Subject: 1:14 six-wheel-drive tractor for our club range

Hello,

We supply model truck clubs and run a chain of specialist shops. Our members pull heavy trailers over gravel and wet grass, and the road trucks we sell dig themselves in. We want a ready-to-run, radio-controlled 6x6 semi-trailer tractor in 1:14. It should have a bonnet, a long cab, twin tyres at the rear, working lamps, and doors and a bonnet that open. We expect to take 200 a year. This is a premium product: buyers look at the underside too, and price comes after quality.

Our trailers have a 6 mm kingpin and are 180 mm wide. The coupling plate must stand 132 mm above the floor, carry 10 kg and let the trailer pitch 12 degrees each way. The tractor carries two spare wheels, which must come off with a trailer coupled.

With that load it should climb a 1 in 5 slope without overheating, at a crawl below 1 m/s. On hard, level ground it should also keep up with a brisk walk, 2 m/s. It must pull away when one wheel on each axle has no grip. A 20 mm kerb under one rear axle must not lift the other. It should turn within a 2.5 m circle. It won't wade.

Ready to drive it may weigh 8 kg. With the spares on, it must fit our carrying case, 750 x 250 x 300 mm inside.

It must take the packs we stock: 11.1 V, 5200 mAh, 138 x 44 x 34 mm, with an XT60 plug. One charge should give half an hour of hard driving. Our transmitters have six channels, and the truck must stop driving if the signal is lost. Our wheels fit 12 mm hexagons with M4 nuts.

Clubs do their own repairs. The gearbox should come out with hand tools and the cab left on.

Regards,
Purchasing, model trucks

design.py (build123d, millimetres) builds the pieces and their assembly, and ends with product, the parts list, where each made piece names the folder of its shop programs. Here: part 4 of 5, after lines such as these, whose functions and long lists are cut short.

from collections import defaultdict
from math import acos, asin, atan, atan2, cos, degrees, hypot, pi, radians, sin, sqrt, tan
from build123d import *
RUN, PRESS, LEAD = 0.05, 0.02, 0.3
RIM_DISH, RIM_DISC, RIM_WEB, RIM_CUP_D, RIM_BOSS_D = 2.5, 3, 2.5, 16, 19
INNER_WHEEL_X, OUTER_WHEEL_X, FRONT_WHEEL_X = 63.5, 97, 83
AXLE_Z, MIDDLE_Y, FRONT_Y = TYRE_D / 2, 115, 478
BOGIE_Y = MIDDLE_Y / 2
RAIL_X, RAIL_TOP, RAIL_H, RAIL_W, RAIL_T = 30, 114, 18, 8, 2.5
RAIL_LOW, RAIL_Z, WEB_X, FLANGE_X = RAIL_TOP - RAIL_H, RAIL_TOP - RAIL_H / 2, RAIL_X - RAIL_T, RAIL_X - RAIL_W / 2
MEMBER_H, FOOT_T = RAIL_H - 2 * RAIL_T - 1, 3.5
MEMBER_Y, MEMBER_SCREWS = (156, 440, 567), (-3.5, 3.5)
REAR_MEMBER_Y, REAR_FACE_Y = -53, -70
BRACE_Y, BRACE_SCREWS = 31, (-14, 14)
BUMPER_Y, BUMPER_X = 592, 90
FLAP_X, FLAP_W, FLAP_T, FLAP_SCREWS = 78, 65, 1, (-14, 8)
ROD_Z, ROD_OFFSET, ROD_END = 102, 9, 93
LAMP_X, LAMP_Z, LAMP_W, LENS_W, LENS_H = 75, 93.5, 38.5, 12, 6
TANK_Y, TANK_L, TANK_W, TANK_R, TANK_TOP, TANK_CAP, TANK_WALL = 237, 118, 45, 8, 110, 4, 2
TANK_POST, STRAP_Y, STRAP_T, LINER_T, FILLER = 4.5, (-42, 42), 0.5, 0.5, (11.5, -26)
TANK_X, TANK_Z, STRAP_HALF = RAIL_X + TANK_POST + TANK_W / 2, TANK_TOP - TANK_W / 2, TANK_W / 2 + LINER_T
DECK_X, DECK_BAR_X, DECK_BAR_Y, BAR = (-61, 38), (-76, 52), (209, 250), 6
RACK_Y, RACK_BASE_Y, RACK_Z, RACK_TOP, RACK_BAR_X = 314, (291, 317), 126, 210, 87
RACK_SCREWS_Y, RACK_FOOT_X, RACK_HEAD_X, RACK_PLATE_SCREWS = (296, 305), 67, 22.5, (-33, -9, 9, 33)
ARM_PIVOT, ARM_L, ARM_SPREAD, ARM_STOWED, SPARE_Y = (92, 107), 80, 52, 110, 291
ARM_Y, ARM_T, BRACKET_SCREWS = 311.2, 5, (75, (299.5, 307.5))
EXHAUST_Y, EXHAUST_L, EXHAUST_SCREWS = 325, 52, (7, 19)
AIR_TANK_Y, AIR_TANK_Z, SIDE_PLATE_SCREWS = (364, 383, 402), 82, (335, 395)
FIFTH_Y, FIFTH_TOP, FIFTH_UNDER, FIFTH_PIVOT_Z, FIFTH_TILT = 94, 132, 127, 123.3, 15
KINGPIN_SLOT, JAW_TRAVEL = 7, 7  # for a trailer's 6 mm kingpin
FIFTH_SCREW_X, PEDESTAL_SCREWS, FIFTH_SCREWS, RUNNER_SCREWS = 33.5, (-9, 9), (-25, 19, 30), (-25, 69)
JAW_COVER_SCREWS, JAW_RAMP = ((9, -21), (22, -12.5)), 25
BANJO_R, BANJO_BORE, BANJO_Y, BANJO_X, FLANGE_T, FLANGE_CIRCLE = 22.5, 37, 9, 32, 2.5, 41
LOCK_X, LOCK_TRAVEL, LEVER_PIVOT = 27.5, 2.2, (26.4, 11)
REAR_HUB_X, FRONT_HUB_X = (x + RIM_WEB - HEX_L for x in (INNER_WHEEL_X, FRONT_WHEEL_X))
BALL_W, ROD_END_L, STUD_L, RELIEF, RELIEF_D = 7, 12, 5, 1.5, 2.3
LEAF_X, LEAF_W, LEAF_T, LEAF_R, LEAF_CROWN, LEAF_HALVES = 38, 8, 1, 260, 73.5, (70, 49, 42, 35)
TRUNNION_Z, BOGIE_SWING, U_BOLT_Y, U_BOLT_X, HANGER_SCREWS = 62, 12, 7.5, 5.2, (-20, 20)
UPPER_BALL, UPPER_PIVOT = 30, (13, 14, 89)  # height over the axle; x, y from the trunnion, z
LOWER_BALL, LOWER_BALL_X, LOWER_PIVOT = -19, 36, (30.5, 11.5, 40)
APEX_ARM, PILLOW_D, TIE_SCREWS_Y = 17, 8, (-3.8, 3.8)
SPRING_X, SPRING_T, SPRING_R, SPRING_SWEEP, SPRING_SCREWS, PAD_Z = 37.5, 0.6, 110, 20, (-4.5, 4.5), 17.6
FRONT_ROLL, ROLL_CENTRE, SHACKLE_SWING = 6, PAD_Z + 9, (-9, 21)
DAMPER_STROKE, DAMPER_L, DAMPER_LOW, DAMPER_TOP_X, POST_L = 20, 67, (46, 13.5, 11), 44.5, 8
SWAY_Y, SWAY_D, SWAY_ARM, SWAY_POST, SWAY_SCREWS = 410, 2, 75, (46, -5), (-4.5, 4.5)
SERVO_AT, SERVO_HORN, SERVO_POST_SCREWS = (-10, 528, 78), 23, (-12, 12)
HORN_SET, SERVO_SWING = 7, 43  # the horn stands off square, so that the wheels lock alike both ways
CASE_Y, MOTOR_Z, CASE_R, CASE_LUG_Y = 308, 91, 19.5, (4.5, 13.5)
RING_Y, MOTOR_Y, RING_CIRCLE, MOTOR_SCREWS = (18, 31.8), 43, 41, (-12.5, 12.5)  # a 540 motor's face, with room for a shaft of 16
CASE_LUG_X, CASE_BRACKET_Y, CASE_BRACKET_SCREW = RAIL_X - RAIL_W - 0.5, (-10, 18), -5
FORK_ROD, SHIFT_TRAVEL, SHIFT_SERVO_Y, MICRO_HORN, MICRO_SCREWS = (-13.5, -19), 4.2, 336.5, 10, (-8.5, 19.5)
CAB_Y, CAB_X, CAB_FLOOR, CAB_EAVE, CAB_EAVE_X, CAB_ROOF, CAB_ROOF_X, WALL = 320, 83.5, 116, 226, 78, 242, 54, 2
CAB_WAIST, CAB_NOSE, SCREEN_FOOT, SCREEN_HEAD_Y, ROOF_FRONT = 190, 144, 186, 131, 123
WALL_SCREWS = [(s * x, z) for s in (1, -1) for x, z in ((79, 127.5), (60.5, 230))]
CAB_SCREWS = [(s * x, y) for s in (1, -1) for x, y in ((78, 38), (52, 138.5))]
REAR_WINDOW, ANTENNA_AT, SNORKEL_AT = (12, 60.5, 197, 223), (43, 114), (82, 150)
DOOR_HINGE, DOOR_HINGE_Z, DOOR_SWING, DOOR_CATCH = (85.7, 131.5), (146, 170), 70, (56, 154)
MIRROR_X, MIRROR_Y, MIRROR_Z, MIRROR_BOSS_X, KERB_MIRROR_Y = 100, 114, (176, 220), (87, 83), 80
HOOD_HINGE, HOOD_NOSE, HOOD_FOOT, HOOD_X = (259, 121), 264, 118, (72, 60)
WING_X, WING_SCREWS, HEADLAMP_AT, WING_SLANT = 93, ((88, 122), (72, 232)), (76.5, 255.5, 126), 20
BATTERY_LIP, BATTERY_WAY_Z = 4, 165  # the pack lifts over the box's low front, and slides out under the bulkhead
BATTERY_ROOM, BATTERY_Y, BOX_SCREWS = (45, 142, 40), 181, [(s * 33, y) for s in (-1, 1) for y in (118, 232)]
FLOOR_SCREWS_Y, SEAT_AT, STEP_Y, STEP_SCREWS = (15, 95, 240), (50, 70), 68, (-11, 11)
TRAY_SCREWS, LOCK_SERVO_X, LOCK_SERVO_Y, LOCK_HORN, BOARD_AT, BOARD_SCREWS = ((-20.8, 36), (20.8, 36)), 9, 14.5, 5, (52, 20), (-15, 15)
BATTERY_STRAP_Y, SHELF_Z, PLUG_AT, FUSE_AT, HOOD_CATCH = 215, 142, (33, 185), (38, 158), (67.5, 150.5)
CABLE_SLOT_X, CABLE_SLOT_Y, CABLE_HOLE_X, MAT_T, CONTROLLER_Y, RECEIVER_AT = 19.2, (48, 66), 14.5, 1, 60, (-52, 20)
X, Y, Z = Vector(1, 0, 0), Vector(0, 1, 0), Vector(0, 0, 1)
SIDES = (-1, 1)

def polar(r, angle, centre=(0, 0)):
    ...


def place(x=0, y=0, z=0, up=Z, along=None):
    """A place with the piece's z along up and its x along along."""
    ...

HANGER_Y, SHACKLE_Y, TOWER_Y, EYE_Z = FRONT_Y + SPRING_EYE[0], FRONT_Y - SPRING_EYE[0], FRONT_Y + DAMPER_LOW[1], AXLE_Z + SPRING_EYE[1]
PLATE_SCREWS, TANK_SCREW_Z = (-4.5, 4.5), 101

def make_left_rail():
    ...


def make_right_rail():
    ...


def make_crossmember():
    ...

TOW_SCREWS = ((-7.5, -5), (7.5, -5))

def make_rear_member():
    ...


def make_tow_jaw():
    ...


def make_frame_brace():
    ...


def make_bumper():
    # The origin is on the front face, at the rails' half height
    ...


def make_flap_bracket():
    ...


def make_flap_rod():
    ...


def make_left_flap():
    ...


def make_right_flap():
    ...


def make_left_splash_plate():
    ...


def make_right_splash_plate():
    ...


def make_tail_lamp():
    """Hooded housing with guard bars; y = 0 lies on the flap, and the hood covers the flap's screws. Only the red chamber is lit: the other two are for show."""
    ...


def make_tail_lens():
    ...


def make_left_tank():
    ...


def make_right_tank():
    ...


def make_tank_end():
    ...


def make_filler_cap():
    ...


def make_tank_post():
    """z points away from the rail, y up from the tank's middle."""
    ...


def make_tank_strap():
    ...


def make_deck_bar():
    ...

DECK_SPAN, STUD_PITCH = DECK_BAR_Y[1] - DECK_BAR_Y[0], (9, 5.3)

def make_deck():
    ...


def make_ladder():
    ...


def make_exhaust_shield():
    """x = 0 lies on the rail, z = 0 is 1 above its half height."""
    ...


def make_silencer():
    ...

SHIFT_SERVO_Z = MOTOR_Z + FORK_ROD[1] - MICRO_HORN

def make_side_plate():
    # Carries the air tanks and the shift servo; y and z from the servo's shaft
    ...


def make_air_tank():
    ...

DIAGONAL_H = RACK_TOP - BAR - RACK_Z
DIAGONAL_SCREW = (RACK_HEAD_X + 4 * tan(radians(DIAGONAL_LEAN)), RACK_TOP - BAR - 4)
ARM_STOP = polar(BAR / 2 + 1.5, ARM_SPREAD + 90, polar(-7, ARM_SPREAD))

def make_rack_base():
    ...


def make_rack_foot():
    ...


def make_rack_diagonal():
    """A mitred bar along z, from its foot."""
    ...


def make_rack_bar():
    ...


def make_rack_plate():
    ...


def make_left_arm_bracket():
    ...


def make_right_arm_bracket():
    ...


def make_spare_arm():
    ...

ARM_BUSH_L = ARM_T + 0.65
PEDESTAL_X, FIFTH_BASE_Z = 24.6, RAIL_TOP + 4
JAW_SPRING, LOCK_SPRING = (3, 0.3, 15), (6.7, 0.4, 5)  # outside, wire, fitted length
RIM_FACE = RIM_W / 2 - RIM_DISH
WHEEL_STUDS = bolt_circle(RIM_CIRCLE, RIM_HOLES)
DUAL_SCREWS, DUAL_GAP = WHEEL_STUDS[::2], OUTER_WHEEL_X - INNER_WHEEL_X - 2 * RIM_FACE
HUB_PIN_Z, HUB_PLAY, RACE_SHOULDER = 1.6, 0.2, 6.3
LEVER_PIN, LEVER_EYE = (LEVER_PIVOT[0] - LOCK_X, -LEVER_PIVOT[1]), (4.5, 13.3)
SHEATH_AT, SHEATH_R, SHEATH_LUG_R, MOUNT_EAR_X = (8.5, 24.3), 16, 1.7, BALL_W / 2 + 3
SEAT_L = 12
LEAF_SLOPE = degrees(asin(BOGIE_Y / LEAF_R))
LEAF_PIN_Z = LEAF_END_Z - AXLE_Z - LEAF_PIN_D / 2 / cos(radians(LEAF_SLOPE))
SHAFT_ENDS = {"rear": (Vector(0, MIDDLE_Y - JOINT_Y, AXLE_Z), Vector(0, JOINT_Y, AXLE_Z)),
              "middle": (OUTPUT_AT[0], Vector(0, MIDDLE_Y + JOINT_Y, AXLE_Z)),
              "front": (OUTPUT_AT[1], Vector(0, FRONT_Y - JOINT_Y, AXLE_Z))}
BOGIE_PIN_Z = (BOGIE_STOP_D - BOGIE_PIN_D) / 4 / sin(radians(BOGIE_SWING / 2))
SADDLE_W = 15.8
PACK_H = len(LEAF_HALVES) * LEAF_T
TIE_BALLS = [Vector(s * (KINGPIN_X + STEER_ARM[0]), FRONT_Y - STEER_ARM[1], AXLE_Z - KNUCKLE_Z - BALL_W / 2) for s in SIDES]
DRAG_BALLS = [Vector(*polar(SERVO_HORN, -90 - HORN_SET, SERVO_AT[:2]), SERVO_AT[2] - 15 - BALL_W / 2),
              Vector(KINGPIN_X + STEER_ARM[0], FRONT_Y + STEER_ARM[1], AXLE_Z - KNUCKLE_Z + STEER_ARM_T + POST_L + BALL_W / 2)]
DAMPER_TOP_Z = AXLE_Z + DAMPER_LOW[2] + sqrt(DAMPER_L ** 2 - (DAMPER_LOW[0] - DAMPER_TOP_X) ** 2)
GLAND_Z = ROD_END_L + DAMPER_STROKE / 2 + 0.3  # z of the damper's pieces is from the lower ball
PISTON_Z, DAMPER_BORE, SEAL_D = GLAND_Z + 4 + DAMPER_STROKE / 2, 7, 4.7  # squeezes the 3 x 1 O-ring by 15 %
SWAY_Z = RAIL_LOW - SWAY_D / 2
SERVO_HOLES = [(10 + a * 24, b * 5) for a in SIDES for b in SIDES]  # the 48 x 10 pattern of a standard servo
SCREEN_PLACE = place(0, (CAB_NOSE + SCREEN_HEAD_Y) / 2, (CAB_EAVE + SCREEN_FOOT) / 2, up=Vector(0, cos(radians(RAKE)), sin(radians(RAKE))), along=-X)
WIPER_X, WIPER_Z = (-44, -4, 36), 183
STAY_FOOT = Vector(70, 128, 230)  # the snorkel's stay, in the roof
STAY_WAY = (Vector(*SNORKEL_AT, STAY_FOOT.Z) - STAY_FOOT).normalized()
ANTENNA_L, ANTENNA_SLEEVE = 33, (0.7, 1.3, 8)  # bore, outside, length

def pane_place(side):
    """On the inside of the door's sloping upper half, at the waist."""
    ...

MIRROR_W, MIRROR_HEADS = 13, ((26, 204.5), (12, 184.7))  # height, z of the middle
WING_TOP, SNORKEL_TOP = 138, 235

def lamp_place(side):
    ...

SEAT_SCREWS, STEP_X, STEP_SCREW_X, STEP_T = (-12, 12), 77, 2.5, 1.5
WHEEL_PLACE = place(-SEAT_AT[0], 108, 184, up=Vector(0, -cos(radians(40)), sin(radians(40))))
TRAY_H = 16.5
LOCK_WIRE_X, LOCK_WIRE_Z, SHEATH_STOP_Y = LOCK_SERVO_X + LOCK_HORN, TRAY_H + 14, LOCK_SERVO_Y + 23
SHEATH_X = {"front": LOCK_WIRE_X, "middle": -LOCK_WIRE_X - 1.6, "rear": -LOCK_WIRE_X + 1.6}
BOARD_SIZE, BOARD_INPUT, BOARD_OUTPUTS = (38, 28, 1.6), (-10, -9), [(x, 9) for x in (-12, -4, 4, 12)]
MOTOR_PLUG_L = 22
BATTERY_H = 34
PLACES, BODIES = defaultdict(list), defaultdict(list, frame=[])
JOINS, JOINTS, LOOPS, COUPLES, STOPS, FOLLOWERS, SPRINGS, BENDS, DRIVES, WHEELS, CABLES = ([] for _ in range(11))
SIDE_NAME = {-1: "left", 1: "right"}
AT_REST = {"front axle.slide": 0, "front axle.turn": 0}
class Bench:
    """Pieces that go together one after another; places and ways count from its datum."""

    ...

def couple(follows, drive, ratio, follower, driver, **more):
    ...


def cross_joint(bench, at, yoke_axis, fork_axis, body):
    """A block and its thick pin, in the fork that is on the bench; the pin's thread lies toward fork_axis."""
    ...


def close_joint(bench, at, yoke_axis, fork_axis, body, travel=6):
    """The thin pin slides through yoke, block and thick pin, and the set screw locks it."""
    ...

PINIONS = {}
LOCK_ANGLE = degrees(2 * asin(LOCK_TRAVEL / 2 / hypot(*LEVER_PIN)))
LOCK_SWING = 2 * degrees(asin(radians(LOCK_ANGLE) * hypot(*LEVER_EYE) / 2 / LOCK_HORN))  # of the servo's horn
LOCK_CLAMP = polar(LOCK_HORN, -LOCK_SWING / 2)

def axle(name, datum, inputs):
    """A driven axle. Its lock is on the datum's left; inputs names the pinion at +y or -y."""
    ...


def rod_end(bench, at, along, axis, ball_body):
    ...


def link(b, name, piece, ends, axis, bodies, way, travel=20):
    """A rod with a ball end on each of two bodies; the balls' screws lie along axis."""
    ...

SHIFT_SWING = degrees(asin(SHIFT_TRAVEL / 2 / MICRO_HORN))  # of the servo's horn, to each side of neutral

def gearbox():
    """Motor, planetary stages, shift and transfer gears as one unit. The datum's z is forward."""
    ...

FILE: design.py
def side_member(s):
    """A rail with its gearbox bracket and its shackle, whose nut lies inside the channel."""
    b, out, back, shackle = Bench(), X * s, s * RAIL_X, f"{SIDE_NAME[s]} shackle"
    b.put(f"{SIDE_NAME[s].title()} rail", place(back, 0, RAIL_Z))
    b.put("Gearbox bracket", place(0, CASE_Y, RAIL_Z, up=Z * s, along=out), way=-out, travel=8)
    b.screw("Button screw M2.5x8", out, (back, CASE_Y + CASE_BRACKET_SCREW, RAIL_Z))
    b.put("Bush 3", place(back, SHACKLE_Y, RAIL_Z, up=out), way=out, travel=6)
    b.put("Shackle", place(back + s * 0.1, SHACKLE_Y, RAIL_Z, up=out, along=Y * -s), way=out, travel=6, body=shackle)
    b.screw("Button screw M3x10", out, (back + s * 3.2, SHACKLE_Y, RAIL_Z))
    b.put("Lock nut M3", place(s * WEB_X, SHACKLE_Y, RAIL_Z, up=-out), way=-out, travel=8)
    b.joint(shackle, "hinge", "frame", Vector(back + s * 1.6, SHACKLE_Y, RAIL_Z), X, list(SHACKLE_SWING))  # the leaf's eye swings it, as far as the damper's stroke lets it
    return b


def frame(b):
    b.mount("left rail", side_member(-1))
    members = [("Rear member", REAR_MEMBER_Y, MEMBER_SCREWS), ("Frame brace", BRACE_Y, BRACE_SCREWS), *(("Crossmember", y, MEMBER_SCREWS) for y in MEMBER_Y)]
    for piece, y, _ in members:
        member = b.put(piece, place(0, y, RAIL_Z), way=X, travel=10)
        if y in MEMBER_Y[:2]:
            for s in SIDES:
                b.glue("Cable bush", place(s * CABLE_HOLE_X, y - 6, RAIL_Z, up=Y), member, Y, 14)
    b.mount("right rail", side_member(1), X, 10)
    for s in SIDES:
        out = X * s
        b.screw("Button screw M2.5x6", out, *((s * RAIL_X, y + k, RAIL_Z) for _, y, rows in members[1:2] + members[3:] for k in rows))
        for y, ahead in ((REAR_MEMBER_Y, -1), (MEMBER_Y[0], 1)):
            arm = Bench()
            spot = place(s * RAIL_X, y, RAIL_Z, up=out, along=Y * ahead) if s * ahead > 0 else place(s * (RAIL_X + 5), y, RAIL_Z, up=-out, along=Y * ahead)
            rod_y = y + ahead * ROD_OFFSET
            arm.press("Flap rod", place(s * RAIL_X, rod_y, ROD_Z, up=out, along=Z * -s * ahead), arm.put("Flap bracket", spot), out, 8)
            face = rod_y + ahead * 2
            flap = arm.put(f"{SIDE_NAME[s].title()} {'flap' if ahead < 0 else 'splash plate'}", place(s * FLAP_X, face, ROD_Z), way=Y * ahead, travel=10)
            arm.screw("Pan screw M2x5", Y * ahead, *((s * (FLAP_X + k), face + ahead * FLAP_T, ROD_Z) for k in FLAP_SCREWS))
            if ahead < 0:
                tail_lamp(arm, s, face, flap)
            b.mount(f"{SIDE_NAME[s]} {'flap' if ahead < 0 else 'splash plate'}", arm, out, 10)
            b.screw("Button screw M2.5x12", out, *((s * (RAIL_X + 5), y + k, RAIL_Z) for k in MEMBER_SCREWS))
    b.put("Tow jaw", place(0, REAR_FACE_Y, RAIL_Z), way=-Y, travel=10)
    b.screw("Socket screw M2x6", -Y, *((x, REAR_FACE_Y - 2, RAIL_Z + z) for x, z in TOW_SCREWS))
    b.press("Dowel 2.5x10", place(0, REAR_FACE_Y - 8.3, RAIL_Z - 7), "Tow jaw-1", Z, 11)
    b.put("Bumper", place(0, BUMPER_Y, RAIL_Z), way=Y)
    b.screw("Socket screw M3x12", Y, *((s * 6, MEMBER_Y[2] + 10.5, RAIL_Z) for s in SIDES))
    b.glue("Motor plug", place(0, MEMBER_Y[1] - 3.5, RAIL_Z - MOTOR_PLUG_L), "Crossmember-2", -Y)  # only the sockets are glued, and the motor's plugs pull out downward


def tail_lamp(b, s, face, flap):
    lamp = Bench("frame", Pos(s * LAMP_X, face - FLAP_T, LAMP_Z))
    housing = lamp.put("Tail lamp", place())
    for k, colour in zip((-1, 0, 1), ("Amber", "Red", "Clear")):
        lamp.glue(f"{colour} lens", place(s * k * LENS_W, -4.9, 0, up=Y), housing, Y, 6)
    b.glue("Lamp bush", place(s * LAMP_X, face - FLAP_T, LAMP_Z, up=Y), flap, Y, 4)
    b.glue("Lamp strip", place(s * LAMP_X, face - FLAP_T, LAMP_Z, up=-Y), flap, -Y)
    b.mount(f"{SIDE_NAME[s]} tail lamp", lamp, -Y, 10)
    JOINS.append([housing, flap, "glue"])


def drive_shaft_between(b, name, driver, driven):
    """A telescopic shaft from the driver's yoke to the driven pinion's; it drops out when two set screws are undone."""
    start, end = SHAFT_ENDS[name]
    along = (end - start).normalized()
    up = X.cross(along)
    bodies = [f"{name} shaft {part}" for part in ("first cross", "rod", "slip yoke", "second cross")]
    shaft = Bench(bodies[1])
    shaft.put(f"{name.title()} drive shaft", place(*start, up=along, along=up))
    shaft.put("Slip yoke", place(*end, up=along, along=up), way=along, travel=20, body=bodies[2])
    crosses, down = list(zip((start, end), bodies[::3])), up * (-1 if up.Z > 0 else 1)
    for at, body in crosses:
        cross_joint(shaft, at, X, down, body)
    b.mount(f"{name} shaft", shaft, -Z, 25)
    for at, body in crosses:
        close_joint(b, at, X, down, body)
    b.joint(bodies[0], "hinge", driver, start, X)
    b.joint(bodies[1], "hinge", bodies[0], start, up)
    b.joint(bodies[2], "slide", bodies[1], end - along * 16, along, [-3, 7])
    b.joint(bodies[3], "hinge", bodies[2], end, up)
    b.trunnions(bodies[3], driven, end, X)


def tandem(b):
    """The bogie: a rocking leaf pack on each side, two axles and their rods."""
    cradle = Bench("frame", Pos(0, BOGIE_Y, 0))
    cradle.put("Bogie crossmember", place(z=UPPER_PIVOT[2]))
    pins = {}
    for s in SIDES:
        hanger = cradle.put("Bogie hanger", place(s * RAIL_X, 0, RAIL_LOW, along=X * s), way=X * s, travel=10)
        pins[s] = cradle.press("Dowel 2.5x10", place(s * (RAIL_X - 7), 0, TRUNNION_Z + BOGIE_PIN_Z, up=X * s), hanger, X * s, 8)
        cradle.screw("Button screw M3x14", X * s, *((s * RAIL_X, y, UPPER_PIVOT[2]) for y in TIE_SCREWS_Y))
    b.mount("bogie cradle", cradle, -Z, 20)
    for s in SIDES:
        out, body = X * s, f"{SIDE_NAME[s]} bogie"
        b.screw("Button screw M2.5x6", -Z, *((s * FLANGE_X, BOGIE_Y + k, RAIL_LOW - FOOT_T) for k in HANGER_SCREWS))
        pack = Bench(body, Pos(s * LEAF_X, BOGIE_Y, 0))
        saddle = pack.put("Saddle", place(z=TRUNNION_Z, along=out))
        for k, leaf in enumerate(("main", "second", "third", "top")):
            pack.put(f"Rear {leaf} leaf", place(z=LEAF_CROWN + k * LEAF_T), travel=15)
        top = LEAF_CROWN + PACK_H
        pack.put("Leaf pad", place(z=top), travel=5)
        pack.screw("Pan screw M2x10", Z, (0, 0, top + 2))
        pack.put("U bolt", *(place(0, k * U_BOLT_Y, top + 2) for k in SIDES))
        pack.put("Nut M2", *(place(j * U_BOLT_X, k * U_BOLT_Y, TRUNNION_Z - 6, up=-Z, along=Y) for j in SIDES for k in SIDES), way=-Z, travel=5)
        pack.put("Trunnion", place(-s * (LEAF_X - RAIL_X), 0, TRUNNION_Z, up=out), way=out, travel=17, body="frame")
        b.mount(body, pack, out, 20)
        b.screw("Button screw M4x25", out, (s * (RAIL_X + SADDLE_W + 1.2), BOGIE_Y, TRUNNION_Z))
        b.joint(body, "hinge", "frame", Vector(s * LEAF_X, BOGIE_Y, TRUNNION_Z), X, [-BOGIE_SWING, BOGIE_SWING], holds_by="load", lifted=True)
        STOPS.extend({"joint": body, "at": k * BOGIE_SWING, "between": [saddle, pins[s]]} for k in SIDES)
    for name, y, ahead, inputs in (("rear", 0, 1, {1: "rear pinion"}), ("middle", MIDDLE_Y, -1, {-1: "middle pinion", 1: "through pinion"})):
        body, centre, on = f"{name} axle", Vector(0, y, AXLE_Z), Y * ahead
        b.mount(body, axle(name, place(*centre, along=X * ahead), inputs), [on * -16 - Z * 4.3, Z * -50])
        apex = centre + Z * UPPER_BALL
        pivots = [Vector(s * UPPER_PIVOT[0], BOGIE_Y - ahead * UPPER_PIVOT[1], UPPER_PIVOT[2]) for s in SIDES]
        v_rod, middle = Bench(f"{name} V rod"), (pivots[0] + pivots[1]) / 2
        fork = v_rod.put("V rod apex", place(*apex, up=(X * ahead).cross(middle - apex).normalized(), along=X * ahead))
        race = v_rod.add("Pillow ball race", place(*apex, up=X))
        v_rod.step([race, v_rod.add("Pillow ball", place(*apex, up=X), body)], X, 14)
        JOINS.append([race, fork, "press"])
        for pivot in pivots:
            along = (pivot - apex).normalized()
            v_rod.put("Upper rod", place(*(apex + along * APEX_ARM), up=along), way=along, travel=6)
            rod_end(v_rod, pivot, -along, X, "frame")
        b.mount(f"{name} V rod", v_rod, [Z * 9, Y * -48, Z * 40] if name == "rear" else [Z * 45])
        b.screw("Button screw M3x14", X * ahead, apex + X * ahead * MOUNT_EAR_X, body=body)
        b.joint(f"{name} V rod", "hinge", "frame", middle, X)
        b.joint(body, "ball", f"{name} V rod", apex, X)
        for s, pivot in zip(SIDES, pivots):
            out = X * s
            b.screw("Button screw M3x12", out, pivot + out * BALL_W / 2)
            ends = [Vector(s * LOWER_PIVOT[0], BOGIE_Y - ahead * LOWER_PIVOT[1], LOWER_PIVOT[2]), centre + Vector(s * LOWER_BALL_X, 0, LOWER_BALL)]
            link(b, f"{name} {SIDE_NAME[s]} lower rod", "Lower rod", ends, X, ["frame", body], -Z)
            b.screw("Button screw M3x12", out, ends[0] + out * BALL_W / 2)
            b.put("Lock nut M3", place(*(ends[1] - out * BALL_W / 2), up=-out), way=-Z, travel=10, body=body)
            b.screw("Button screw M3x16", out, (s * (BANJO_X + SEAT_L), y, AXLE_Z + LOWER_BALL), body=body)
            # The leaf's end bears on the seat's pin by the truck's weight, and also slides sideways and rocks on it as the axle rolls
            b.loop(f"{SIDE_NAME[s]} bogie", body, centre + Vector(s * LEAF_X, 0, LEAF_PIN_Z), type="slot", along=[0, cos(radians(LEAF_SLOPE)), ahead * sin(radians(LEAF_SLOPE))])


def servo(b, kind, at, body, horn_turn, way, travel=30):
    case, horn = b.add(kind, at), b.add(f"{kind} horn", at * Rot(Z=horn_turn), body)
    b.step([case, horn], way, travel)
    return [case, horn]


def front_end(b):
    """The steered axle with its springs, dampers, anti-roll bar and steering."""
    centre = Vector(0, FRONT_Y, AXLE_Z)
    unit = axle("front", Pos(centre), {-1: "front pinion"})
    mains = {}
    for s in SIDES:
        for k, leaf in enumerate(("third", "second", "main")):
            mains[s] = unit.put(f"Front {leaf} leaf", place(s * SPRING_X, 0, PAD_Z + k * SPRING_T), travel=25)
        unit.put("Spring plate", place(s * SPRING_X, 0, PAD_Z + 3 * SPRING_T), travel=10)
        unit.screw("Socket screw M2.5x8", Z, *((s * SPRING_X, y, PAD_Z + 3 * SPRING_T + 2) for y in SPRING_SCREWS))
        unit.put("Sway post", place(s * SWAY_POST[0], SWAY_POST[1], PAD_Z), travel=6)
    for s in SIDES:
        out, back = X * s, s * RAIL_X
        b.put("Servo post", place(0, SERVO_AT[1], RAIL_LOW, along=out), way=-Z, travel=10)
        b.screw("Button screw M2.5x6", -Z, *((s * FLANGE_X, SERVO_AT[1] + k, RAIL_LOW - FOOT_T) for k in SERVO_POST_SCREWS))
        for piece, y, hang in (("Spring hanger", HANGER_Y, -1), ("Damper tower", TOWER_Y, 1)):
            b.put(piece, place(back, y, RAIL_Z, up=out, along=Y * s * hang), way=out, travel=10)
            b.screw("Button screw M2.5x6", out, *((back + s * 3, y + k, RAIL_Z) for k in PLATE_SCREWS))
    by = servo(b, "Steering servo", place(*SERVO_AT, up=-Z), "steering", 90 + HORN_SET, -Z, 40)
    b.screw("Button screw M3x8", -Z, *((SERVO_AT[0] + x, SERVO_AT[1] + y, SERVO_AT[2] - 2.5) for x, y in SERVO_HOLES))
    b.joint("steering", "hinge", "frame", Vector(SERVO_AT) - Z * 8, Z, [-SERVO_SWING, SERVO_SWING], after=AT_REST)
    DRIVES.append({"joint": "steering", "by": by, "rated": 0.3, "peak": 0.88, "speed": 350})
    b.mount("front axle", unit, -Z, 50)
    b.joint("front axle", "turn-slide", "frame", centre + Z * ROLL_CENTRE, Z, {"slide": [-DAMPER_STROKE / 2, DAMPER_STROKE / 2], "turn": [-FRONT_ROLL, FRONT_ROLL]}, about=[0, 1, 0], lifted=True, after={"steering": 0})
    for s in SIDES:
        out, side = X * s, SIDE_NAME[s]
        for y, body, x in ((HANGER_Y, "frame", RAIL_X + 3), (SHACKLE_Y, f"{side} shackle", RAIL_X + 3.1)):
            b.put("Bush 9", place(s * x, y, EYE_Z, up=out), way=out, travel=10, body=body)
            b.screw("Button screw M3x12", out, (s * (x + LEAF_W + 1), y, EYE_Z), body=body)
        SPRINGS.append({"copy": mains[s], "from": ["frame", b.point(s * SPRING_X, HANGER_Y, EYE_Z)], "to": ["front axle", b.point(s * SPRING_X, FRONT_Y, AXLE_Z + PAD_Z + 2.5 * SPRING_T)]})
        low, top = centre + Vector(s * DAMPER_LOW[0], *DAMPER_LOW[1:]), Vector(s * DAMPER_TOP_X, TOWER_Y, DAMPER_TOP_Z)
        along = (top - low).normalized()
        spot, damper, plunger = place(*low, up=along), Bench(f"{side} damper"), f"{side} damper rod"
        tube = damper.put("Damper body", spot)
        rod = Bench(plunger)
        rod.press("Damper piston", spot, rod.put("Damper rod", spot), along)
        damper.mount(plunger, rod, -along, 20)
        seal = Bench(damper.body)
        gland = seal.put("Damper gland", spot)
        seal.put("O-ring", spot * Pos(Z * (GLAND_Z + 2.3)), way=along, travel=4)
        seal.press("Seal washer", spot, gland, along, 4)
        damper.mount(f"{side} gland", seal, -along, 20)
        JOINS.append([gland, tube, "press"])
        rod_end(damper, top, -along, X, "frame")
        bottom = Bench(plunger)
        bottom.steps = damper.steps
        rod_end(bottom, low, along, Y, "front axle")
        b.put("Ball post", place(s * (RAIL_X + 3), TOWER_Y, DAMPER_TOP_Z, up=out), way=out, travel=10)
        b.mount(f"{side} damper", damper, Y + out * 0.001, 10)
        b.screw("Button screw M3x18", out, top + out * BALL_W / 2)
        b.screw("Button screw M3x12", Y, low + Y * BALL_W / 2, body="front axle")
        b.joint(f"{side} damper", "ball", "frame", top, along)
        b.joint(plunger, "slide", f"{side} damper", low + along * PISTON_Z, along, [-DAMPER_STROKE / 2, DAMPER_STROKE / 2])
        b.loop(plunger, "front axle", low, type="ball")
    bar = b.put("Anti-roll bar", place(0, SWAY_Y, SWAY_Z), way=-Y, travel=13, body="anti-roll bar")
    for s in SIDES:
        b.put("Sway clamp", place(s * FLANGE_X, SWAY_Y, RAIL_LOW), way=-Z, travel=6)
        b.screw("Socket screw M2x6", -Z, *((s * FLANGE_X, SWAY_Y + y, RAIL_LOW - 4) for y in SWAY_SCREWS))
    b.joint("anti-roll bar", "hinge", "frame", Vector(0, SWAY_Y, SWAY_Z), X, [-10, 10])
    FOLLOWERS.append({"joint": "anti-roll bar", "between": [bar, "Sway post-1"], "pushed": True})
    BENDS.append([bar, "Sway post-2"])
    knuckles = {s: f"front {SIDE_NAME[s]} knuckle" for s in SIDES}
    b.put("Ball post", place(*(DRAG_BALLS[1] - Z * (POST_L + BALL_W / 2))), way=Y, travel=10, body=knuckles[1])
    link(b, "drag link", "Drag link", DRAG_BALLS, Z, ["steering", knuckles[1]], Y, 10)
    b.screw("Button screw M3x10", -Z, DRAG_BALLS[0] - Z * BALL_W / 2, body="steering")
    b.screw("Button screw M3x18", Z, DRAG_BALLS[1] + Z * BALL_W / 2, body=knuckles[1])
    link(b, "tie rod", "Tie rod", TIE_BALLS[::-1], Z, [knuckles[1], knuckles[-1]], -Z)
    for s, ball in zip(SIDES, TIE_BALLS):
        b.screw("Button screw M3x10", -Z, ball - Z * BALL_W / 2, body=knuckles[s])


def driveline(b, box):
    b.mount("gearbox", box, -Z, 40)
    for s in SIDES:
        b.screw("Button screw M3x14", X * s, *((s * RAIL_X, CASE_Y + k, RAIL_Z) for k in CASE_LUG_Y))
    for name, driver, driven in (("front", "drive", "front pinion"), ("middle", "drive", "middle pinion"), ("rear", "through pinion", "rear pinion")):
        drive_shaft_between(b, name, driver, driven)
        pinion, crown, ratio = PINIONS[driven]
        couple(f"{name} differential", driven, 1 / ratio, crown, pinion)
    pinion, crown, ratio = PINIONS["through pinion"]
    couple("through pinion", "middle differential", ratio, pinion, crown)


def wheel(kind, body, at):
    bench, cover = Bench(body, at), Bench(body, at)
    tyre = cover.put("Tyre", place())
    cover.put("Tyre insert", place(), travel=35)
    JOINS.append([tyre, bench.put(f"{kind} rim", place()), "glue"])
    bench.mount(f"{tyre} with its insert", cover, Z, 35)
    return bench, tyre


def road_wheels(b):
    for name, y in (("rear", 0), ("middle", MIDDLE_Y), ("front", FRONT_Y)):
        for s in SIDES:
            out, body, front = X * s, f"{name} {SIDE_NAME[s]} wheel", name == "front"
            pins = Z if front else Y
            on_axle = lambda x, turn=1: place(s * x, y, AXLE_Z, up=out * turn, along=pins * turn)
            hub, x = (FRONT_HUB_X, FRONT_WHEEL_X) if front else (REAR_HUB_X, INNER_WHEEL_X)
            b.put("Dowel 2x10", on_axle(hub + HUB_PIN_Z) * place(-5, up=X), way=pins, travel=9, body=body)
            b.put("Wheel hexagon", on_axle(hub), way=out, travel=17, body=body)
            bench, tyre = wheel("Single" if front else "Dual", body, on_axle(x))
            b.mount(body, bench, out, 40)
            WHEELS.append([body if front else f"{name} differential", tyre])  # a rear side rolls on both its tyres, at its own speed in a bend
            b.put("Lock nut M4", on_axle(x + 2 * RIM_WEB), way=out, travel=12, body=body)
            face = x + RIM_FACE
            if not front:
                b.put("Dual spacer", on_axle(face), way=out, travel=10, body=body)
                b.mount(f"{body} outer", wheel("Dual", body, on_axle(OUTER_WHEEL_X, -1))[0], out, 20)
                face += DUAL_GAP + RIM_DISC
            b.put("Front hub cap" if front else "Rear hub cap", on_axle(face), way=out, travel=30, body=body)
            for size, centres in [("Socket screw M2x5", WHEEL_STUDS)] if front else [("Button screw M3x18", DUAL_SCREWS), ("Button screw M3x4", WHEEL_STUDS[1::2])]:
                b.screw(size, out, *((on_axle(face + 1.5) * Pos(*p)).position for p in centres), body=body)


def fifth_wheel(b):
    on = Bench("frame", Pos(0, FIFTH_Y, 0))
    on.steps = b.steps
    for s in SIDES:
        on.put("Coupling runner", place(z=RAIL_TOP + 1, up=Z * s, along=X * s), travel=10)
        on.screw("Pan screw M2x4", Z, (s * FLANGE_X, RUNNER_SCREWS[1], RAIL_TOP + 2))
    on.put("Coupling base", place(z=RAIL_TOP + 2), travel=10)
    on.screw("Pan screw M2x6", Z, *((s * FLANGE_X, RUNNER_SCREWS[0], FIFTH_BASE_Z) for s in SIDES))
    on.screw("Bright screw M2x4", Z, *((s * FIFTH_SCREW_X, y, FIFTH_BASE_Z) for s in SIDES for y in FIFTH_SCREWS))
    top = Bench("fifth wheel", Pos(0, FIFTH_Y, FIFTH_UNDER))
    plate = top.put("Fifth wheel", place())
    jaw = top.put("Coupling jaw", place(z=0.1), way=-Z, travel=8, body="jaw")
    ends = [Vector(x, -7.6, 1.55) for x in (11, 11 + JAW_SPRING[2])]
    spring = top.put("Jaw spring", place(*ends[0], up=X), way=-Z, travel=8)
    SPRINGS.append({"copy": spring, "from": ["jaw", top.point(ends[0])], "to": ["fifth wheel", top.point(ends[1])]})
    top.put("Jaw cover", place(), way=-Z, travel=8)
    top.screw("Pan screw M2x5", -Z, *((*p, -1) for p in JAW_COVER_SCREWS))
    pivot = FIFTH_PIVOT_Z - FIFTH_UNDER
    for s in SIDES:
        out = X * s
        top.press("Dowel 3x8", place(s * 20.4, 0, pivot, up=out), plate, out, 6)
        washer = top.put("Wave washer M3", place(s * (PEDESTAL_X - 0.55), 0, pivot, up=out), way=out, travel=6)
        post = top.put(f"{SIDE_NAME[s].title()} pedestal", place(s * PEDESTAL_X, 0, FIFTH_BASE_Z - FIFTH_UNDER), way=out, travel=10, body="frame")
    b.mount("fifth wheel", top, Z, 20)
    on.screw("Bright screw M2x6", Z, *((s * FIFTH_SCREW_X, y, FIFTH_BASE_Z + 2) for s in SIDES for y in PEDESTAL_SCREWS))
    top.joint("fifth wheel", "hinge", "frame", Z * pivot, X, [-FIFTH_TILT, FIFTH_TILT], holds_by=[washer, post])
    top.joint("jaw", "slide", "fifth wheel", Vector(12, -4.5, 0.85), X, [0, JAW_TRAVEL])
    STOPS.extend({"joint": "fifth wheel", "at": s * FIFTH_TILT, "between": [plate, "Coupling base-1"]} for s in SIDES)
    STOPS.extend({"joint": "jaw", "at": at, "between": [jaw, plate]} for at in (0, JAW_TRAVEL))


def side_fittings(b):
    for s in SIDES:
        out, tank = X * s, Bench("frame", Pos(s * TANK_X, TANK_Y, TANK_Z))
        for k in STRAP_Y:
            post = b.put("Tank post", place(s * RAIL_X, TANK_Y + k, TANK_Z, up=out, along=Y * s), way=out, travel=10)
            b.screw("Button screw M2.5x5", out, (s * (RAIL_X + 2.5), TANK_Y + k, TANK_SCREW_Z))
            b.press("Dowel 3x8", place(s * RAIL_X, TANK_Y + k, TANK_Z, up=out), post, out, 6)
        shell = tank.put(f"{SIDE_NAME[s].title()} tank", place())
        for k in SIDES:
            tank.glue("Tank end", place(y=k * (TANK_L / 2 - TANK_CAP), up=Y * k), shell, Y * k)
        for k in STRAP_Y:
            tank.glue("Strap liner", place(y=k, along=out), shell, out, 40)
        if s > 0:
            tank.glue("Filler cap", place(*FILLER, TANK_W / 2), shell, Z)
        b.mount(f"{SIDE_NAME[s]} tank", tank, out, 10)
        b.put("Tank strap", *(place(s * TANK_X, TANK_Y + k, TANK_Z, along=out) for k in STRAP_Y), way=out, travel=52)
        for k in SIDES:
            b.screw("Bright screw M2x4", Z * k, *((s * (RAIL_X + TANK_POST / 2), TANK_Y + y, TANK_Z + k * (STRAP_HALF + STRAP_T)) for y in STRAP_Y))
    exhaust = Bench("frame", Pos(RAIL_X, EXHAUST_Y, RAIL_Z + 1))
    exhaust.put("Exhaust shield", place())
    exhaust.put("Silencer", place(30, 0, -29, up=Y), way=Y, travel=55)
    exhaust.screw("Button screw M3x6", -Z, (30, -12, -42), (30, 12, -42))
    b.mount("exhaust", exhaust, X, 10)
    b.screw("Button screw M2.5x4", X, *((RAIL_X + 1, EXHAUST_Y + k, RAIL_Z) for k in EXHAUST_SCREWS))
    side = Bench("frame", Pos(-RAIL_X, SHIFT_SERVO_Y, SHIFT_SERVO_Z))
    side.put("Side plate", place())
    tanks = [(y - SHIFT_SERVO_Y, AIR_TANK_Z - SHIFT_SERVO_Z) for y in AIR_TANK_Y]
    side.put("Air tank", *(place(-2, *p, up=-X) for p in tanks), way=-X, travel=10)
    side.screw("Button screw M3x8", X, *((0, *p) for p in tanks))
    shifter, pin = Bench("frame", side.datum), Vector(9.6, *polar(MICRO_HORN, 90 - SHIFT_SWING))
    by = servo(shifter, "Micro servo", place(up=X), "shift", 90 - SHIFT_SWING, X)
    shifter.screw("Socket screw M2x5", -X, pin, body="shift")
    side.mount("shift servo", shifter, X, 20)
    side.screw("Pan screw M2x4", X, *((2, k, 0) for k in MICRO_SCREWS))
    b.mount("side plate", side, -X, 25)
    b.screw("Button screw M2.5x5", -X, *((-RAIL_X - 2, y, RAIL_Z) for y in SIDE_PLATE_SCREWS))
    side.joint("shift", "hinge", "frame", X * 6, X, [0, 2 * SHIFT_SWING], after={"shift slider": 0})
    side.loop("shift slider", "shift", pin + X * 4.2, type="slot", along=[0, 0, 1])
    DRIVES.append({"joint": "shift", "by": by, "rated": 0.07, "peak": 0.21, "speed": 500})
    deck = Bench("frame", Pos(0, DECK_BAR_Y[0], RAIL_TOP + BAR / 2))
    bars = deck.put("Deck bar", place(), place(y=DECK_SPAN))
    ladder = deck.glue("Ladder", place(DECK_BAR_X[0]), bars[0], -X)
    JOINS.append([ladder, bars[1], "glue"])
    b.mount("deck bars", deck, Z, 70)
    b.put("Deck", place(0, DECK_BAR_Y[0], RAIL_TOP + BAR), travel=10)
    b.screw("Pan screw M2x10", Z, *((s * FLANGE_X, y, RAIL_TOP + BAR + 1.5) for s in SIDES for y in DECK_BAR_Y))


def rack(b):
    r = Bench("frame", Pos(0, RACK_Y, 0))
    base = r.put("Rack base", place(z=RACK_Z))
    for s in SIDES:
        r.put("Rack diagonal", place(s * RACK_FOOT_X, 0, RACK_Z, up=Vector(-s * (RACK_FOOT_X - RACK_HEAD_X), 0, DIAGONAL_H).normalized(), along=X * s), travel=10)
        r.screw("Socket screw M2x8", -Z, (s * RACK_FOOT_X, 0, RACK_Z - 4))
    r.put("Rack plate", place(0, -BAR / 2, RACK_TOP - BAR / 2), way=-Y, travel=10)
    r.screw("Pan screw M2x6", -Y, *((s * DIAGONAL_SCREW[0], -BAR / 2 - 1.5, DIAGONAL_SCREW[1]) for s in SIDES))
    r.put("Rack bar", place(z=RACK_TOP - BAR / 2), travel=10)
    for size, row in (("Bright screw M2x6", RACK_PLATE_SCREWS[::3]), ("Pan screw M2x6", RACK_PLATE_SCREWS[1:3])):
        r.screw(size, -Y, *((x, -BAR / 2 - 1.5, RACK_TOP - BAR / 2) for x in row))
    for s in SIDES:
        body, pivot = f"{SIDE_NAME[s]} spare arm", Vector(s * ARM_PIVOT[0], ARM_Y - RUN - RACK_Y, ARM_PIVOT[1])
        bracket = r.put(f"{SIDE_NAME[s].title()} arm bracket", Pos(pivot), way=-Z, travel=10)
        r.screw("Button screw M2.5x8", Z, *((s * BRACKET_SCREWS[0], y - RACK_Y, RACK_Z - 1.5) for y in BRACKET_SCREWS[1]))
        pin = r.press("Dowel 3x10", place(*(pivot + Vector(s * ARM_STOP[0], -5.5, ARM_STOP[1])), up=Y), bracket, Y, 7)
        along = Vector(s * cos(radians(ARM_SPREAD)), 0, sin(radians(ARM_SPREAD)))
        arm = r.put("Spare arm", place(*(pivot + Y * RUN), up=Y, along=along), way=Y, travel=8, body=body)
        washer = r.put("Wave washer M5", place(*(pivot + Y * (ARM_T + 2 * RUN)), up=Y), way=Y, travel=4)
        r.put("Arm bush", place(*pivot, up=Y), way=Y, travel=8)
        r.screw("Button screw M3x12", Y, pivot + Y * (ARM_BUSH_L + 1))
        tip = pivot + Y * RUN + along * ARM_L
        r.put("Spare post", place(*tip, up=-Y), way=-Y, travel=10, body=body)
        r.screw("Button screw M3x12", Y, tip + Y * ARM_T, body=body)
        spare = wheel("Single", body, place(tip.X, SPARE_Y, tip.Z, up=-Y))[0]
        spare.screw("Socket screw M2x3", Z, *((*p, RIM_FACE) for p in WHEEL_STUDS))
        r.mount(f"{SIDE_NAME[s]} spare", spare, -Y, 25)
        r.screw("Socket screw M3x8", -Y, (tip.X, SPARE_Y - RACK_Y - 2 * RIM_WEB, tip.Z), body=body)
        r.joint(body, "hinge", "frame", pivot + Y * 2.6, Y * -s, [0, ARM_STOWED - ARM_SPREAD], holds_by=[washer, arm])
        STOPS.extend([{"joint": body, "at": 0, "between": [arm, pin]}, {"joint": body, "at": ARM_STOWED - ARM_SPREAD, "between": [arm, base]}])
    b.put("Rack foot", *(place(s * FLANGE_X, RACK_Y, RAIL_TOP + 4) for s in SIDES), travel=10)
    b.mount("rack", r, Z, 40)
    b.screw("Socket screw M2.5x12", Z, *((s * FLANGE_X, y, RACK_Z - 2.5) for s in SIDES for y in RACK_SCREWS_Y))


def cab_door(c, s, pillar):
    out, body, side = X * s, f"{SIDE_NAME[s]} door", SIDE_NAME[s].title()
    d = Bench(body, c.datum)
    door = d.put(f"{side} door", place())
    d.glue("Door pane", pane_place(s) * place(z=-0.5, up=Z * s, along=X * s), door, -out)
    magnet = d.glue("Magnet", place(s * 79, *DOOR_CATCH, up=out), door, -out, 4)
    mirrors = Bench(body, c.datum)
    arm = mirrors.put("Mirror arm", place(y=MIRROR_Y, along=out))
    for x, z in zip(MIRROR_BOSS_X, MIRROR_Z):
        mirrors.glue("Mirror ferrule", place(s * x, MIRROR_Y, z, up=out), arm, -out)
    for piece, (_, z) in zip(("Main mirror", "Wide mirror"), MIRROR_HEADS):
        spot = place(s * MIRROR_X, MIRROR_Y, z) * Rot(Z=-s * 40)
        back = (spot * Pos(-Y)).position - spot.position
        mirrors.glue(f"{piece} glass", spot, mirrors.glue(piece, spot, arm, back), back)
    d.mount(f"{SIDE_NAME[s]} mirrors", mirrors, out, 10)
    JOINS.append([arm, door, "glue"])
    if s > 0:
        spot = place(CAB_EAVE_X + 0.5, KERB_MIRROR_Y, MIRROR_Z[1])
        d.glue("Kerb mirror", spot, d.glue("Kerb mirror arm", spot, door, out), out)
    catch = c.glue("Magnet", place(s * 77, *DOOR_CATCH, up=out), pillar, out, 4)
    c.mount(body, d, out, 15)
    for z in DOOR_HINGE_Z:
        c.glue("Dowel 1.5x14", place(s * DOOR_HINGE[0], DOOR_HINGE[1], z - 7), pillar, Z if z > DOOR_CATCH[1] else -Z, 15)
    c.joint(body, "hinge", "frame", Vector(s * DOOR_HINGE[0], DOOR_HINGE[1], sum(DOOR_HINGE_Z) / 2), Z * s, [0, DOOR_SWING], holds_by=[magnet, catch])

def cab(b):
    datum = Pos(0, CAB_Y, 0)
    f, c = Bench("frame", datum), Bench("frame", datum)
    floor = f.put("Floor", place(z=RAIL_TOP))
    for s in SIDES:
        f.put("Step", place(s * STEP_X, STEP_Y, RAIL_TOP, along=X * s), way=-Z, travel=10)
        f.screw("Socket screw M2x4", -Z, *((s * (STEP_X + STEP_SCREW_X), STEP_Y + k, RAIL_TOP - STEP_T) for k in STEP_SCREWS))
        f.put("Seat", place(s * SEAT_AT[0], SEAT_AT[1], CAB_FLOOR), travel=10)
        f.screw("Tapping screw 2.2x6.5", -Z, *((s * SEAT_AT[0], SEAT_AT[1] + k, RAIL_TOP) for k in SEAT_SCREWS))
    box = f.put("Battery box", place(), travel=10)
    f.screw("Pan screw M2x4", Z, *((*p, CAB_FLOOR + 2) for p in BOX_SCREWS))
    f.glue("Battery plug", place(*PLUG_AT, SHELF_Z), box, Z)  # only the socket is glued, and the pack's plug pulls out forward
    f.glue("Fuse holder", place(*FUSE_AT, SHELF_Z), box, Z)
    f.put("Servo tray", place(z=CAB_FLOOR), travel=10)
    f.screw("Pan screw M2x4", Z, *((*p, CAB_FLOOR + 2) for p in TRAY_SCREWS))
    for s, name, axles in ((1, "front lock servo", ["front"]), (-1, "rear lock servo", ["middle", "rear"])):
        x = s * LOCK_SERVO_X
        unit = Bench("frame", datum * Pos(x, LOCK_SERVO_Y, CAB_FLOOR + TRAY_H))
        by = servo(unit, "Micro servo", place(along=Y), name, -s * (90 + LOCK_SWING / 2), Z)
        unit.put("Wire clamp", place(s * LOCK_CLAMP[0], LOCK_CLAMP[1], 12), travel=6, body=name)
        f.mount(name, unit, X * s, 16)
        f.screw("Tapping screw 2.2x6.5", Z, *((x, LOCK_SERVO_Y + k, CAB_FLOOR + TRAY_H + 2) for k in MICRO_SCREWS))
        f.joint(name, "hinge", "frame", Vector(x, LOCK_SERVO_Y, CAB_FLOOR + TRAY_H + 6), Z * s, [0, LOCK_SWING])
        DRIVES.append({"joint": name, "by": by, "rated": 0.07, "peak": 0.21, "speed": 500})
        COUPLES.extend({"follows": f"{axle_name} lock lever", "drive": name, "ratio": -LOCK_ANGLE / LOCK_SWING, "cable": True} for axle_name in axles)
    mat = f.glue("Electrics mat", place(z=CAB_FLOOR), floor, Z)
    f.glue("Speed controller", place(0, CONTROLLER_Y, CAB_FLOOR + MAT_T), mat, Z)  # on foam tape, which peels off
    f.glue("Receiver", place(*RECEIVER_AT, CAB_FLOOR), floor, Z)  # on foam tape too
    f.put("Board spacer", *(place(BOARD_AT[0] + k, BOARD_AT[1], CAB_FLOOR) for k in BOARD_SCREWS), travel=10)
    f.put("Lamp board", place(*BOARD_AT, CAB_FLOOR + 4), travel=10)
    f.screw("Pan screw M2x8", Z, *((BOARD_AT[0] + k, BOARD_AT[1], CAB_FLOOR + 4 + BOARD_SIZE[2]) for k in BOARD_SCREWS))
    b.mount("floor", f, Z, 60)
    on = Bench("frame", datum)
    on.steps = b.steps
    on.screw("Socket screw M2x4", Z, *((s * FLANGE_X, y, CAB_FLOOR) for s in SIDES for y in FLOOR_SCREWS_Y))
    shell = c.put("Cab front", place())
    sides = {s: c.glue(f"{SIDE_NAME[s].title()} cab side", place(), shell, X * s) for s in SIDES}
    dash = c.glue("Dashboard", place(), shell, -Y, 30)
    column = (WHEEL_PLACE * Pos(Z)).position - WHEEL_PLACE.position
    c.glue("Steering wheel", WHEEL_PLACE, dash, column)
    c.glue("Windscreen", SCREEN_PLACE, shell, Plane(SCREEN_PLACE).z_dir)
    for x in WIPER_X:
        c.glue("Wiper", place(x, CAB_NOSE, WIPER_Z, up=Y, along=-X), shell, Y, 5)
    roof = c.glue("Roof", place(), shell, Z)
    JOINS.extend([roof, side, "glue"] for side in sides.values())
    feet = [c.glue("Antenna foot", place(s * ANTENNA_AT[0], ANTENNA_AT[1], CAB_ROOF), roof, Z, 5) for s in SIDES]
    whip = c.glue("Antenna", place(-ANTENNA_AT[0], ANTENNA_AT[1], CAB_ROOF - 2), feet[0], Z)
    c.glue("Antenna sleeve", place(-ANTENNA_AT[0], ANTENNA_AT[1], CAB_ROOF + 1.5), whip, Z, ANTENNA_L)
    wall = Bench("frame", datum)
    panel = wall.put("Rear wall", place())
    for s in SIDES:
        wall.glue("Rear window", place(s * sum(REAR_WINDOW[:2]) / 2, WALL, sum(REAR_WINDOW[2:]) / 2, up=Y), panel, Y)
    c.mount("rear wall", wall, -Y, 10)
    c.screw("Brass tapping screw 2.2x6.5", -Y, *((x, 0, z) for x, z in WALL_SCREWS))
    for s in SIDES:
        cab_door(c, s, sides[s])
    c.glue("Snorkel stay", place(*STAY_FOOT, up=STAY_WAY), roof, STAY_WAY, 6)
    pipe = c.glue("Snorkel", place(*SNORKEL_AT), shell, STAY_WAY)
    c.glue("Snorkel cap", place(*SNORKEL_AT, SNORKEL_TOP), pipe, Z)
    for s in SIDES:
        w, spot = Bench("frame", datum), lamp_place(s)
        ahead = (spot * Pos(Z)).position - spot.position
        wing = w.put(f"{SIDE_NAME[s].title()} wing", place())
        w.glue("Headlamp", spot * Pos(Z * -7), wing, -ahead, 6)
        w.glue("Headlamp lens", spot, wing, ahead)
        w.glue("Lamp guard", spot, wing, ahead)
        b.mount(f"{SIDE_NAME[s]} wing", w, X * s, 40)
        on.screw("Tapping screw 2.2x6.5", -Z, *((s * x, y, RAIL_TOP) for x, y in WING_SCREWS))
    b.mount("cab", c, Z, 100)
    on.screw("Tapping screw 2.2x6.5", -Z, *((*p, RAIL_TOP) for p in CAB_SCREWS), travel=110)
    on.press("Battery", place(0, BATTERY_Y, CAB_FLOOR + WALL), box, [Z * (BATTERY_LIP + 0.5), Y * 38, Z * 60], how="rests")
    strap = on.add("Battery strap", place(0, BATTERY_STRAP_Y, CAB_FLOOR + WALL))
    on.steps.append({"put": [strap], "in_place": "threaded"})
    JOINS.append([strap, box, "tie"])  # it is drawn tight, and closes by hook and loop
    h = Bench("hood", datum)
    hood = h.put("Hood", place())
    h.glue("Grille", place(y=HOOD_NOSE - WALL), hood, -Y)
    magnets = [h.glue("Magnet", place(s * HOOD_CATCH[0], HOOD_CATCH[1], CAB_FLOOR), hood, -Z, 4) for s in SIDES]
    b.mount("hood", h, [Y * 4 + Z * 24, Y * 130])
    for s in SIDES:
        on.glue("Dowel 2x10", place(s * 24.5, *HOOD_HINGE, up=X * s), box, X * s, 11)
    on.joint("hood", "hinge", "frame", Vector(0, *HOOD_HINGE), -X, [0, 90], holds_by=[magnets[0], floor])
    STOPS.extend([{"joint": "hood", "at": 0, "between": [hood, floor]}, {"joint": "hood", "at": 90, "between": [hood, "Bumper-1"]}])


def lay_out():
    """Gives the order. Screws in metal get thread locker; gears, cross joints, pivots and the fifth wheel get grease."""
    b, box = Bench(), gearbox()
    for stage in (frame, tandem, front_end):
        stage(b)
    driveline(b, box)
    for stage in (side_fittings, fifth_wheel, cab, rack, road_wheels):
        stage(b)
    wiring()
    return b.steps


# Cables and their ways

def cable(d, finish, *stations):
    """A station is a point on the frame, or (body, point)."""
    on = [s if isinstance(s, tuple) and isinstance(s[0], str) else ("frame", s) for s in stations]
    points = [Vector(p) for _, p in on]
    legs = [(b - a).normalized() for a, b in zip(points, points[1:])]
    ways = [(a + b).normalized() for a, b in zip(legs[:1] + legs, legs + legs[-1:])]
    CABLES.append({"d": d, "finish": finish, "through": [[body, [round(v, 1) for v in p], [round(v, 2) for v in way]] for (body, _), p, way in zip(on, points, ways)]})


def in_cab(*points):
    return [(x, CAB_Y + y, z) for x, y, z in points]


def down_the_rail(s):
    """A tail lamp's lead from above a slot in the floor, under the gearbox bracket and through the rear crossmember."""
    x, y = s * CABLE_SLOT_X, CAB_Y + CABLE_SLOT_Y[1] - 3
    return [(x, y + 1, 122), (x, y, 112), (s * 19.8, y - 4, 97), (s * 23.5, y - 20, 92), (s * 23.5, 325, 92), (s * 23.5, 298, 92), (s * 19.8, 280, 94), (s * 19.8, 258, 101), (s * 24, 235, 104), (s * 24, 200, 104),
            *((s * (CABLE_HOLE_X + 1), MEMBER_Y[0] + k, RAIL_Z - 1.9) for k in (20, 8, -8))]


def to_the_tandem(name, lane):
    """A sheath turns back in one loop of 19 mm radius beside the speed controller, and runs inside the left rail; lanes lie side by side."""
    start, top, low = SHEATH_X[name], CAB_FLOOR + LOCK_WIRE_Z, RAIL_Z + 4.6
    beside, inside = -CABLE_SLOT_X + 1.1 - 2.2 * lane, -CASE_LUG_X - 2.5 - 2.2 * lane
    loop = [(start + (beside - start) * share, *polar((top - low) / 2, angle, (SHEATH_STOP_Y + 4, (top + low) / 2))) for share, angle in ((0.35, 45), (0.95, 0), (1, -45), (1.1, -90))]
    return [*in_cab(*loop), *((inside, y, low) for y in (CASE_Y + CASE_BRACKET_Y[1], CASE_Y + CASE_BRACKET_Y[0], 240, 214, 205)),
            *((-CABLE_HOLE_X + 0.6 - 2.2 * lane, MEMBER_Y[0] + k, RAIL_Z + 0.8) for k in (16, 6, -6))]


def lock_cable(name, route):
    """The cord runs from its clamp on the servo's horn to a crimped nipple in the lever; its sheath is glued into the tray and the axle's rod mount."""
    body, (y, ahead) = f"{name} axle", {"front": (FRONT_Y, 1), "middle": (MIDDLE_Y, -1), "rear": (0, 1)}[name]
    x, z, (s, servo_name) = SHEATH_X[name], CAB_FLOOR + LOCK_WIRE_Z, (1, "front") if name == "front" else (-1, "rear")
    on_axle = lambda u, v=SHEATH_AT[0]: (ahead * u, y + ahead * v, AXLE_Z + SHEATH_AT[1])
    toward = Vector(0, *polar(SHEATH_R, 45 if name == "middle" else 35 if name == "rear" else 125))  # the last bend leans this way
    bend = [Vector(on_axle(3 + SHEATH_R * sin(radians(a)))) + toward * (1 - cos(radians(a))) for a in (90, 60, 30)]
    sheath = [*in_cab((x, SHEATH_STOP_Y, z), (x, SHEATH_STOP_Y + 3, z)), *route, *bend[:2], *((body, p) for p in (bend[2], on_axle(3), on_axle(-1)))]
    clamp = (f"{servo_name} lock servo", (s * (LOCK_SERVO_X + LOCK_CLAMP[0]), CAB_Y + LOCK_SERVO_Y + LOCK_CLAMP[1], z))
    cable(2, "steel", *sheath)
    cable(0.6, "steel", clamp, *sheath, (body, on_axle(-4)), (f"{name} lock lever", on_axle(LEVER_EYE[0] - LEVER_PIVOT[0], BANJO_Y + 3.3)))


def wiring():
    top, pole, tab, front = CAB_FLOOR + WALL + BATTERY_H, SHELF_Z + 4, CASE_Y + MOTOR_Y + 55 - CAB_Y, CONTROLLER_Y + 18
    for s, colour in zip(SIDES, ("black silicone", "red silicone")):
        x, socket = PLUG_AT[0] + s * 3.6, PLUG_AT[1] - 12
        cable(3, colour, *in_cab((6 + s * 4, 248, top + 1), (10 + s * 4, 234, top + 4), (x - 4, 218, top + 4), (x, 206, pole + 2), (x, PLUG_AT[1] + 12, pole)))
        if s > 0:
            cable(3, colour, *in_cab((x, socket, pole), (x, FUSE_AT[1] + 9, pole)))
        start = FUSE_AT[1] - 9 if s > 0 else socket
        cable(3, colour, *in_cab((x, start, pole), (x, 136, pole), (29.5 + s * 2, 110, pole - 2), (14 + s * 3, 97, 138), (s * 3.6, front + 9, 126), (s * 3.6, front, 123)))
        cable(2.4, colour, *in_cab((s * 11, front, 122), (s * 8, 91, 116.8), (s * 5, 104, 111.6), (s * 3, 111.5, 108.5), (s * 3, 113.5, RAIL_Z)))
        # under the anti-roll bar, so that the motor's ends of the leads drop out with the gearbox
        cable(2.4, colour, *in_cab((s * 3, 113.5, RAIL_Z - MOTOR_PLUG_L), (s * 3.5, 111, 78.9), (s * 8, 100.5, 77), (s * 12.5, 89.5, 80.5), (s * 13, tab, MOTOR_Z - 2.4)))
    plug = lambda channel: in_cab(*((RECEIVER_AT[0] - 13.4 + 3.3 * channel, RECEIVER_AT[1] - 6, CAB_FLOOR + z) for z in (7, 17)))
    cable(1.5, "black plastic", *plug(1), *in_cab((-54, 22, 141), (-36, 36, 133), (-24, 44, 124), (-16, 45, 123)))
    cable(1.5, "black plastic", *plug(0), *in_cab((-60, 24, 143), (-34, 41, 141), (-27.5, 60, 130), (-24, 80, 123), (-17.5, 90, 116), (-15, 102, 107), *((-CABLE_HOLE_X, y, RAIL_Z) for y in (112, 130)),
                                                  (-20, 165, 105), (-15, 186, 101), (-15, 194, 100)))
    cable(1.5, "black plastic", *plug(2), *in_cab((-51, 24, 144), (-30, 42, 144), (-24, 62, 133), *((-CABLE_SLOT_X - 0.6, CABLE_SLOT_Y[1], z) for z in (121, 112)), (-22, 64, 92), (-26, 56, 70), (-33, 50, 57),
                                                  (-42, 41, 60), (-42, 33.5, SHIFT_SERVO_Z)))
    for channel, s in ((3, 1), (4, -1)):
        notch = [(s * (LOCK_SERVO_X + u), LOCK_SERVO_Y - v, z) for u, v, z in ((10, 11, 121), (3.5, 10, 120), (0, 6, 120))]
        over = [(-40, 9, 148), (-8, 7.3, 153), (18, 5, 148), (26, 4, 130)] if s > 0 else [(-42, 9, 141), (-30, 5, 132)]
        cable(1.5, "black plastic", *plug(channel), *in_cab(*over, *notch))
    (x, y), face = BOARD_AT, CAB_FLOOR + 4 + BOARD_SIZE[2]
    cable(1.5, "black plastic", *plug(5), *in_cab((-36, 13, 150), (0, 12, 156), (x - 20, y - 9, 147), *((x + BOARD_INPUT[0], y + BOARD_INPUT[1], z) for z in (131, face))))
    for s in SIDES:
        socket = lambda k: in_cab(*((x + BOARD_OUTPUTS[k][0], y + BOARD_OUTPUTS[k][1], z) for z in (face, 131)))
        lamp = [(lamp_place(s) * Pos(Z * k)).position + Y * CAB_Y for k in (-20, -11)]
        over = [(x - 16, y + 17, 141 + s), *([(22, 54, 150), (0, 66, 146), (-16, 66, 136)] if s < 0 else [(25, 50, 137), (21, 62, 130)])]
        cable(1.4, "black plastic", *socket(2 + (s > 0)), *in_cab((x - 10, y + 18, 146 + s), (27, 52, 146 + s), (11 + s * 15, 78, 146), (s * 25, 100, 131), (s * 27.5, 125, 123), (s * 27, 175, 121),
                                                                   (s * 40, 202, 124), (s * 58, 220, 125)), *lamp)
        cable(1.4, "black plastic", *socket(s > 0), *in_cab(*over), *down_the_rail(s), (s * 24, 120, 107), (s * 24, 70, 107), (s * 21.5, 53, 105), (s * 21.5, 10, 105), (s * 24, -4, 104),
              (s * 24, -26, 103), (s * 21, -40, 100.5), (s * 21, -49, 93.5), (s * 30, -56, 92), (s * 50, -57, 95), (s * (LAMP_X - 6), -57, 95), (s * LAMP_X, -62, LAMP_Z), (s * LAMP_X, -65, LAMP_Z))
    lock_cable("front", in_cab((16.5, 60, 142), (18.3, 76, 128), (17.5, 88, 114), (15.5, 102, 106.3), *((CABLE_HOLE_X, y, RAIL_Z) for y in (114, 126)), (17, 146, 100.5)))
    lock_cable("middle", [*to_the_tandem("middle", 1), (-18, 132, 100)])
    lock_cable("rear", [*to_the_tandem("rear", 0), (-9, 110, 104), (6, 62, 99), (15.5, 42, 95)])


def copies(name, piece):
    return [at * piece for at in PLACES[name]]


if __name__ == "__main__":
    order = lay_out()
    assembly = Compound(children=[
        *copies("Left rail", make_left_rail()),  # Left rail
        *copies("Right rail", make_right_rail()),  # Right rail
        *copies("Crossmember", make_crossmember()),  # Crossmember
        *copies("Rear member", make_rear_member()),  # Rear member
        *copies("Tow jaw", make_tow_jaw()),  # Tow jaw
        *copies("Frame brace", make_frame_brace()),  # Frame brace
        *copies("Bumper", make_bumper()),  # Bumper
        *copies("Flap bracket", make_flap_bracket()),  # Flap bracket
        *copies("Flap rod", make_flap_rod()),  # Flap rod
        *copies("Left flap", make_left_flap()),  # Left flap
        *copies("Right flap", make_right_flap()),  # Right flap
        *copies("Left splash plate", make_left_splash_plate()),  # Left splash plate
        *copies("Right splash plate", make_right_splash_plate()),  # Right splash plate
        *copies("Tail lamp", make_tail_lamp()),  # Tail lamp
        *copies("Amber lens", make_tail_lens()),  # Amber lens
        *copies("Red lens", make_tail_lens()),  # Red lens
        *copies("Clear lens", make_tail_lens()),  # Clear lens
        *copies("Left tank", make_left_tank()),  # Left tank
        *copies("Right tank", make_right_tank()),  # Right tank
        *copies("Tank end", make_tank_end()),  # Tank end
        *copies("Filler cap", make_filler_cap()),  # Filler cap
        *copies("Tank post", make_tank_post()),  # Tank post
        *copies("Tank strap", make_tank_strap()),  # Tank strap
        *copies("Deck bar", make_deck_bar()),  # Deck bar
        *copies("Deck", make_deck()),  # Deck
        *copies("Ladder", make_ladder()),  # Ladder
        *copies("Exhaust shield", make_exhaust_shield()),  # Exhaust shield
        *copies("Silencer", make_silencer()),  # Silencer
        *copies("Side plate", make_side_plate()),  # Side plate
        *copies("Air tank", make_air_tank()),  # Air tank
        *copies("Rack base", make_rack_base()),  # Rack base
        *copies("Rack foot", make_rack_foot()),  # Rack foot
        *copies("Rack diagonal", make_rack_diagonal()),  # Rack diagonal
        *copies("Rack bar", make_rack_bar()),  # Rack bar
        *copies("Rack plate", make_rack_plate()),  # Rack plate
        *copies("Left arm bracket", make_left_arm_bracket()),  # Left arm bracket
        *copies("Right arm bracket", make_right_arm_bracket()),  # Right arm bracket
        *copies("Spare arm", make_spare_arm()),  # Spare arm
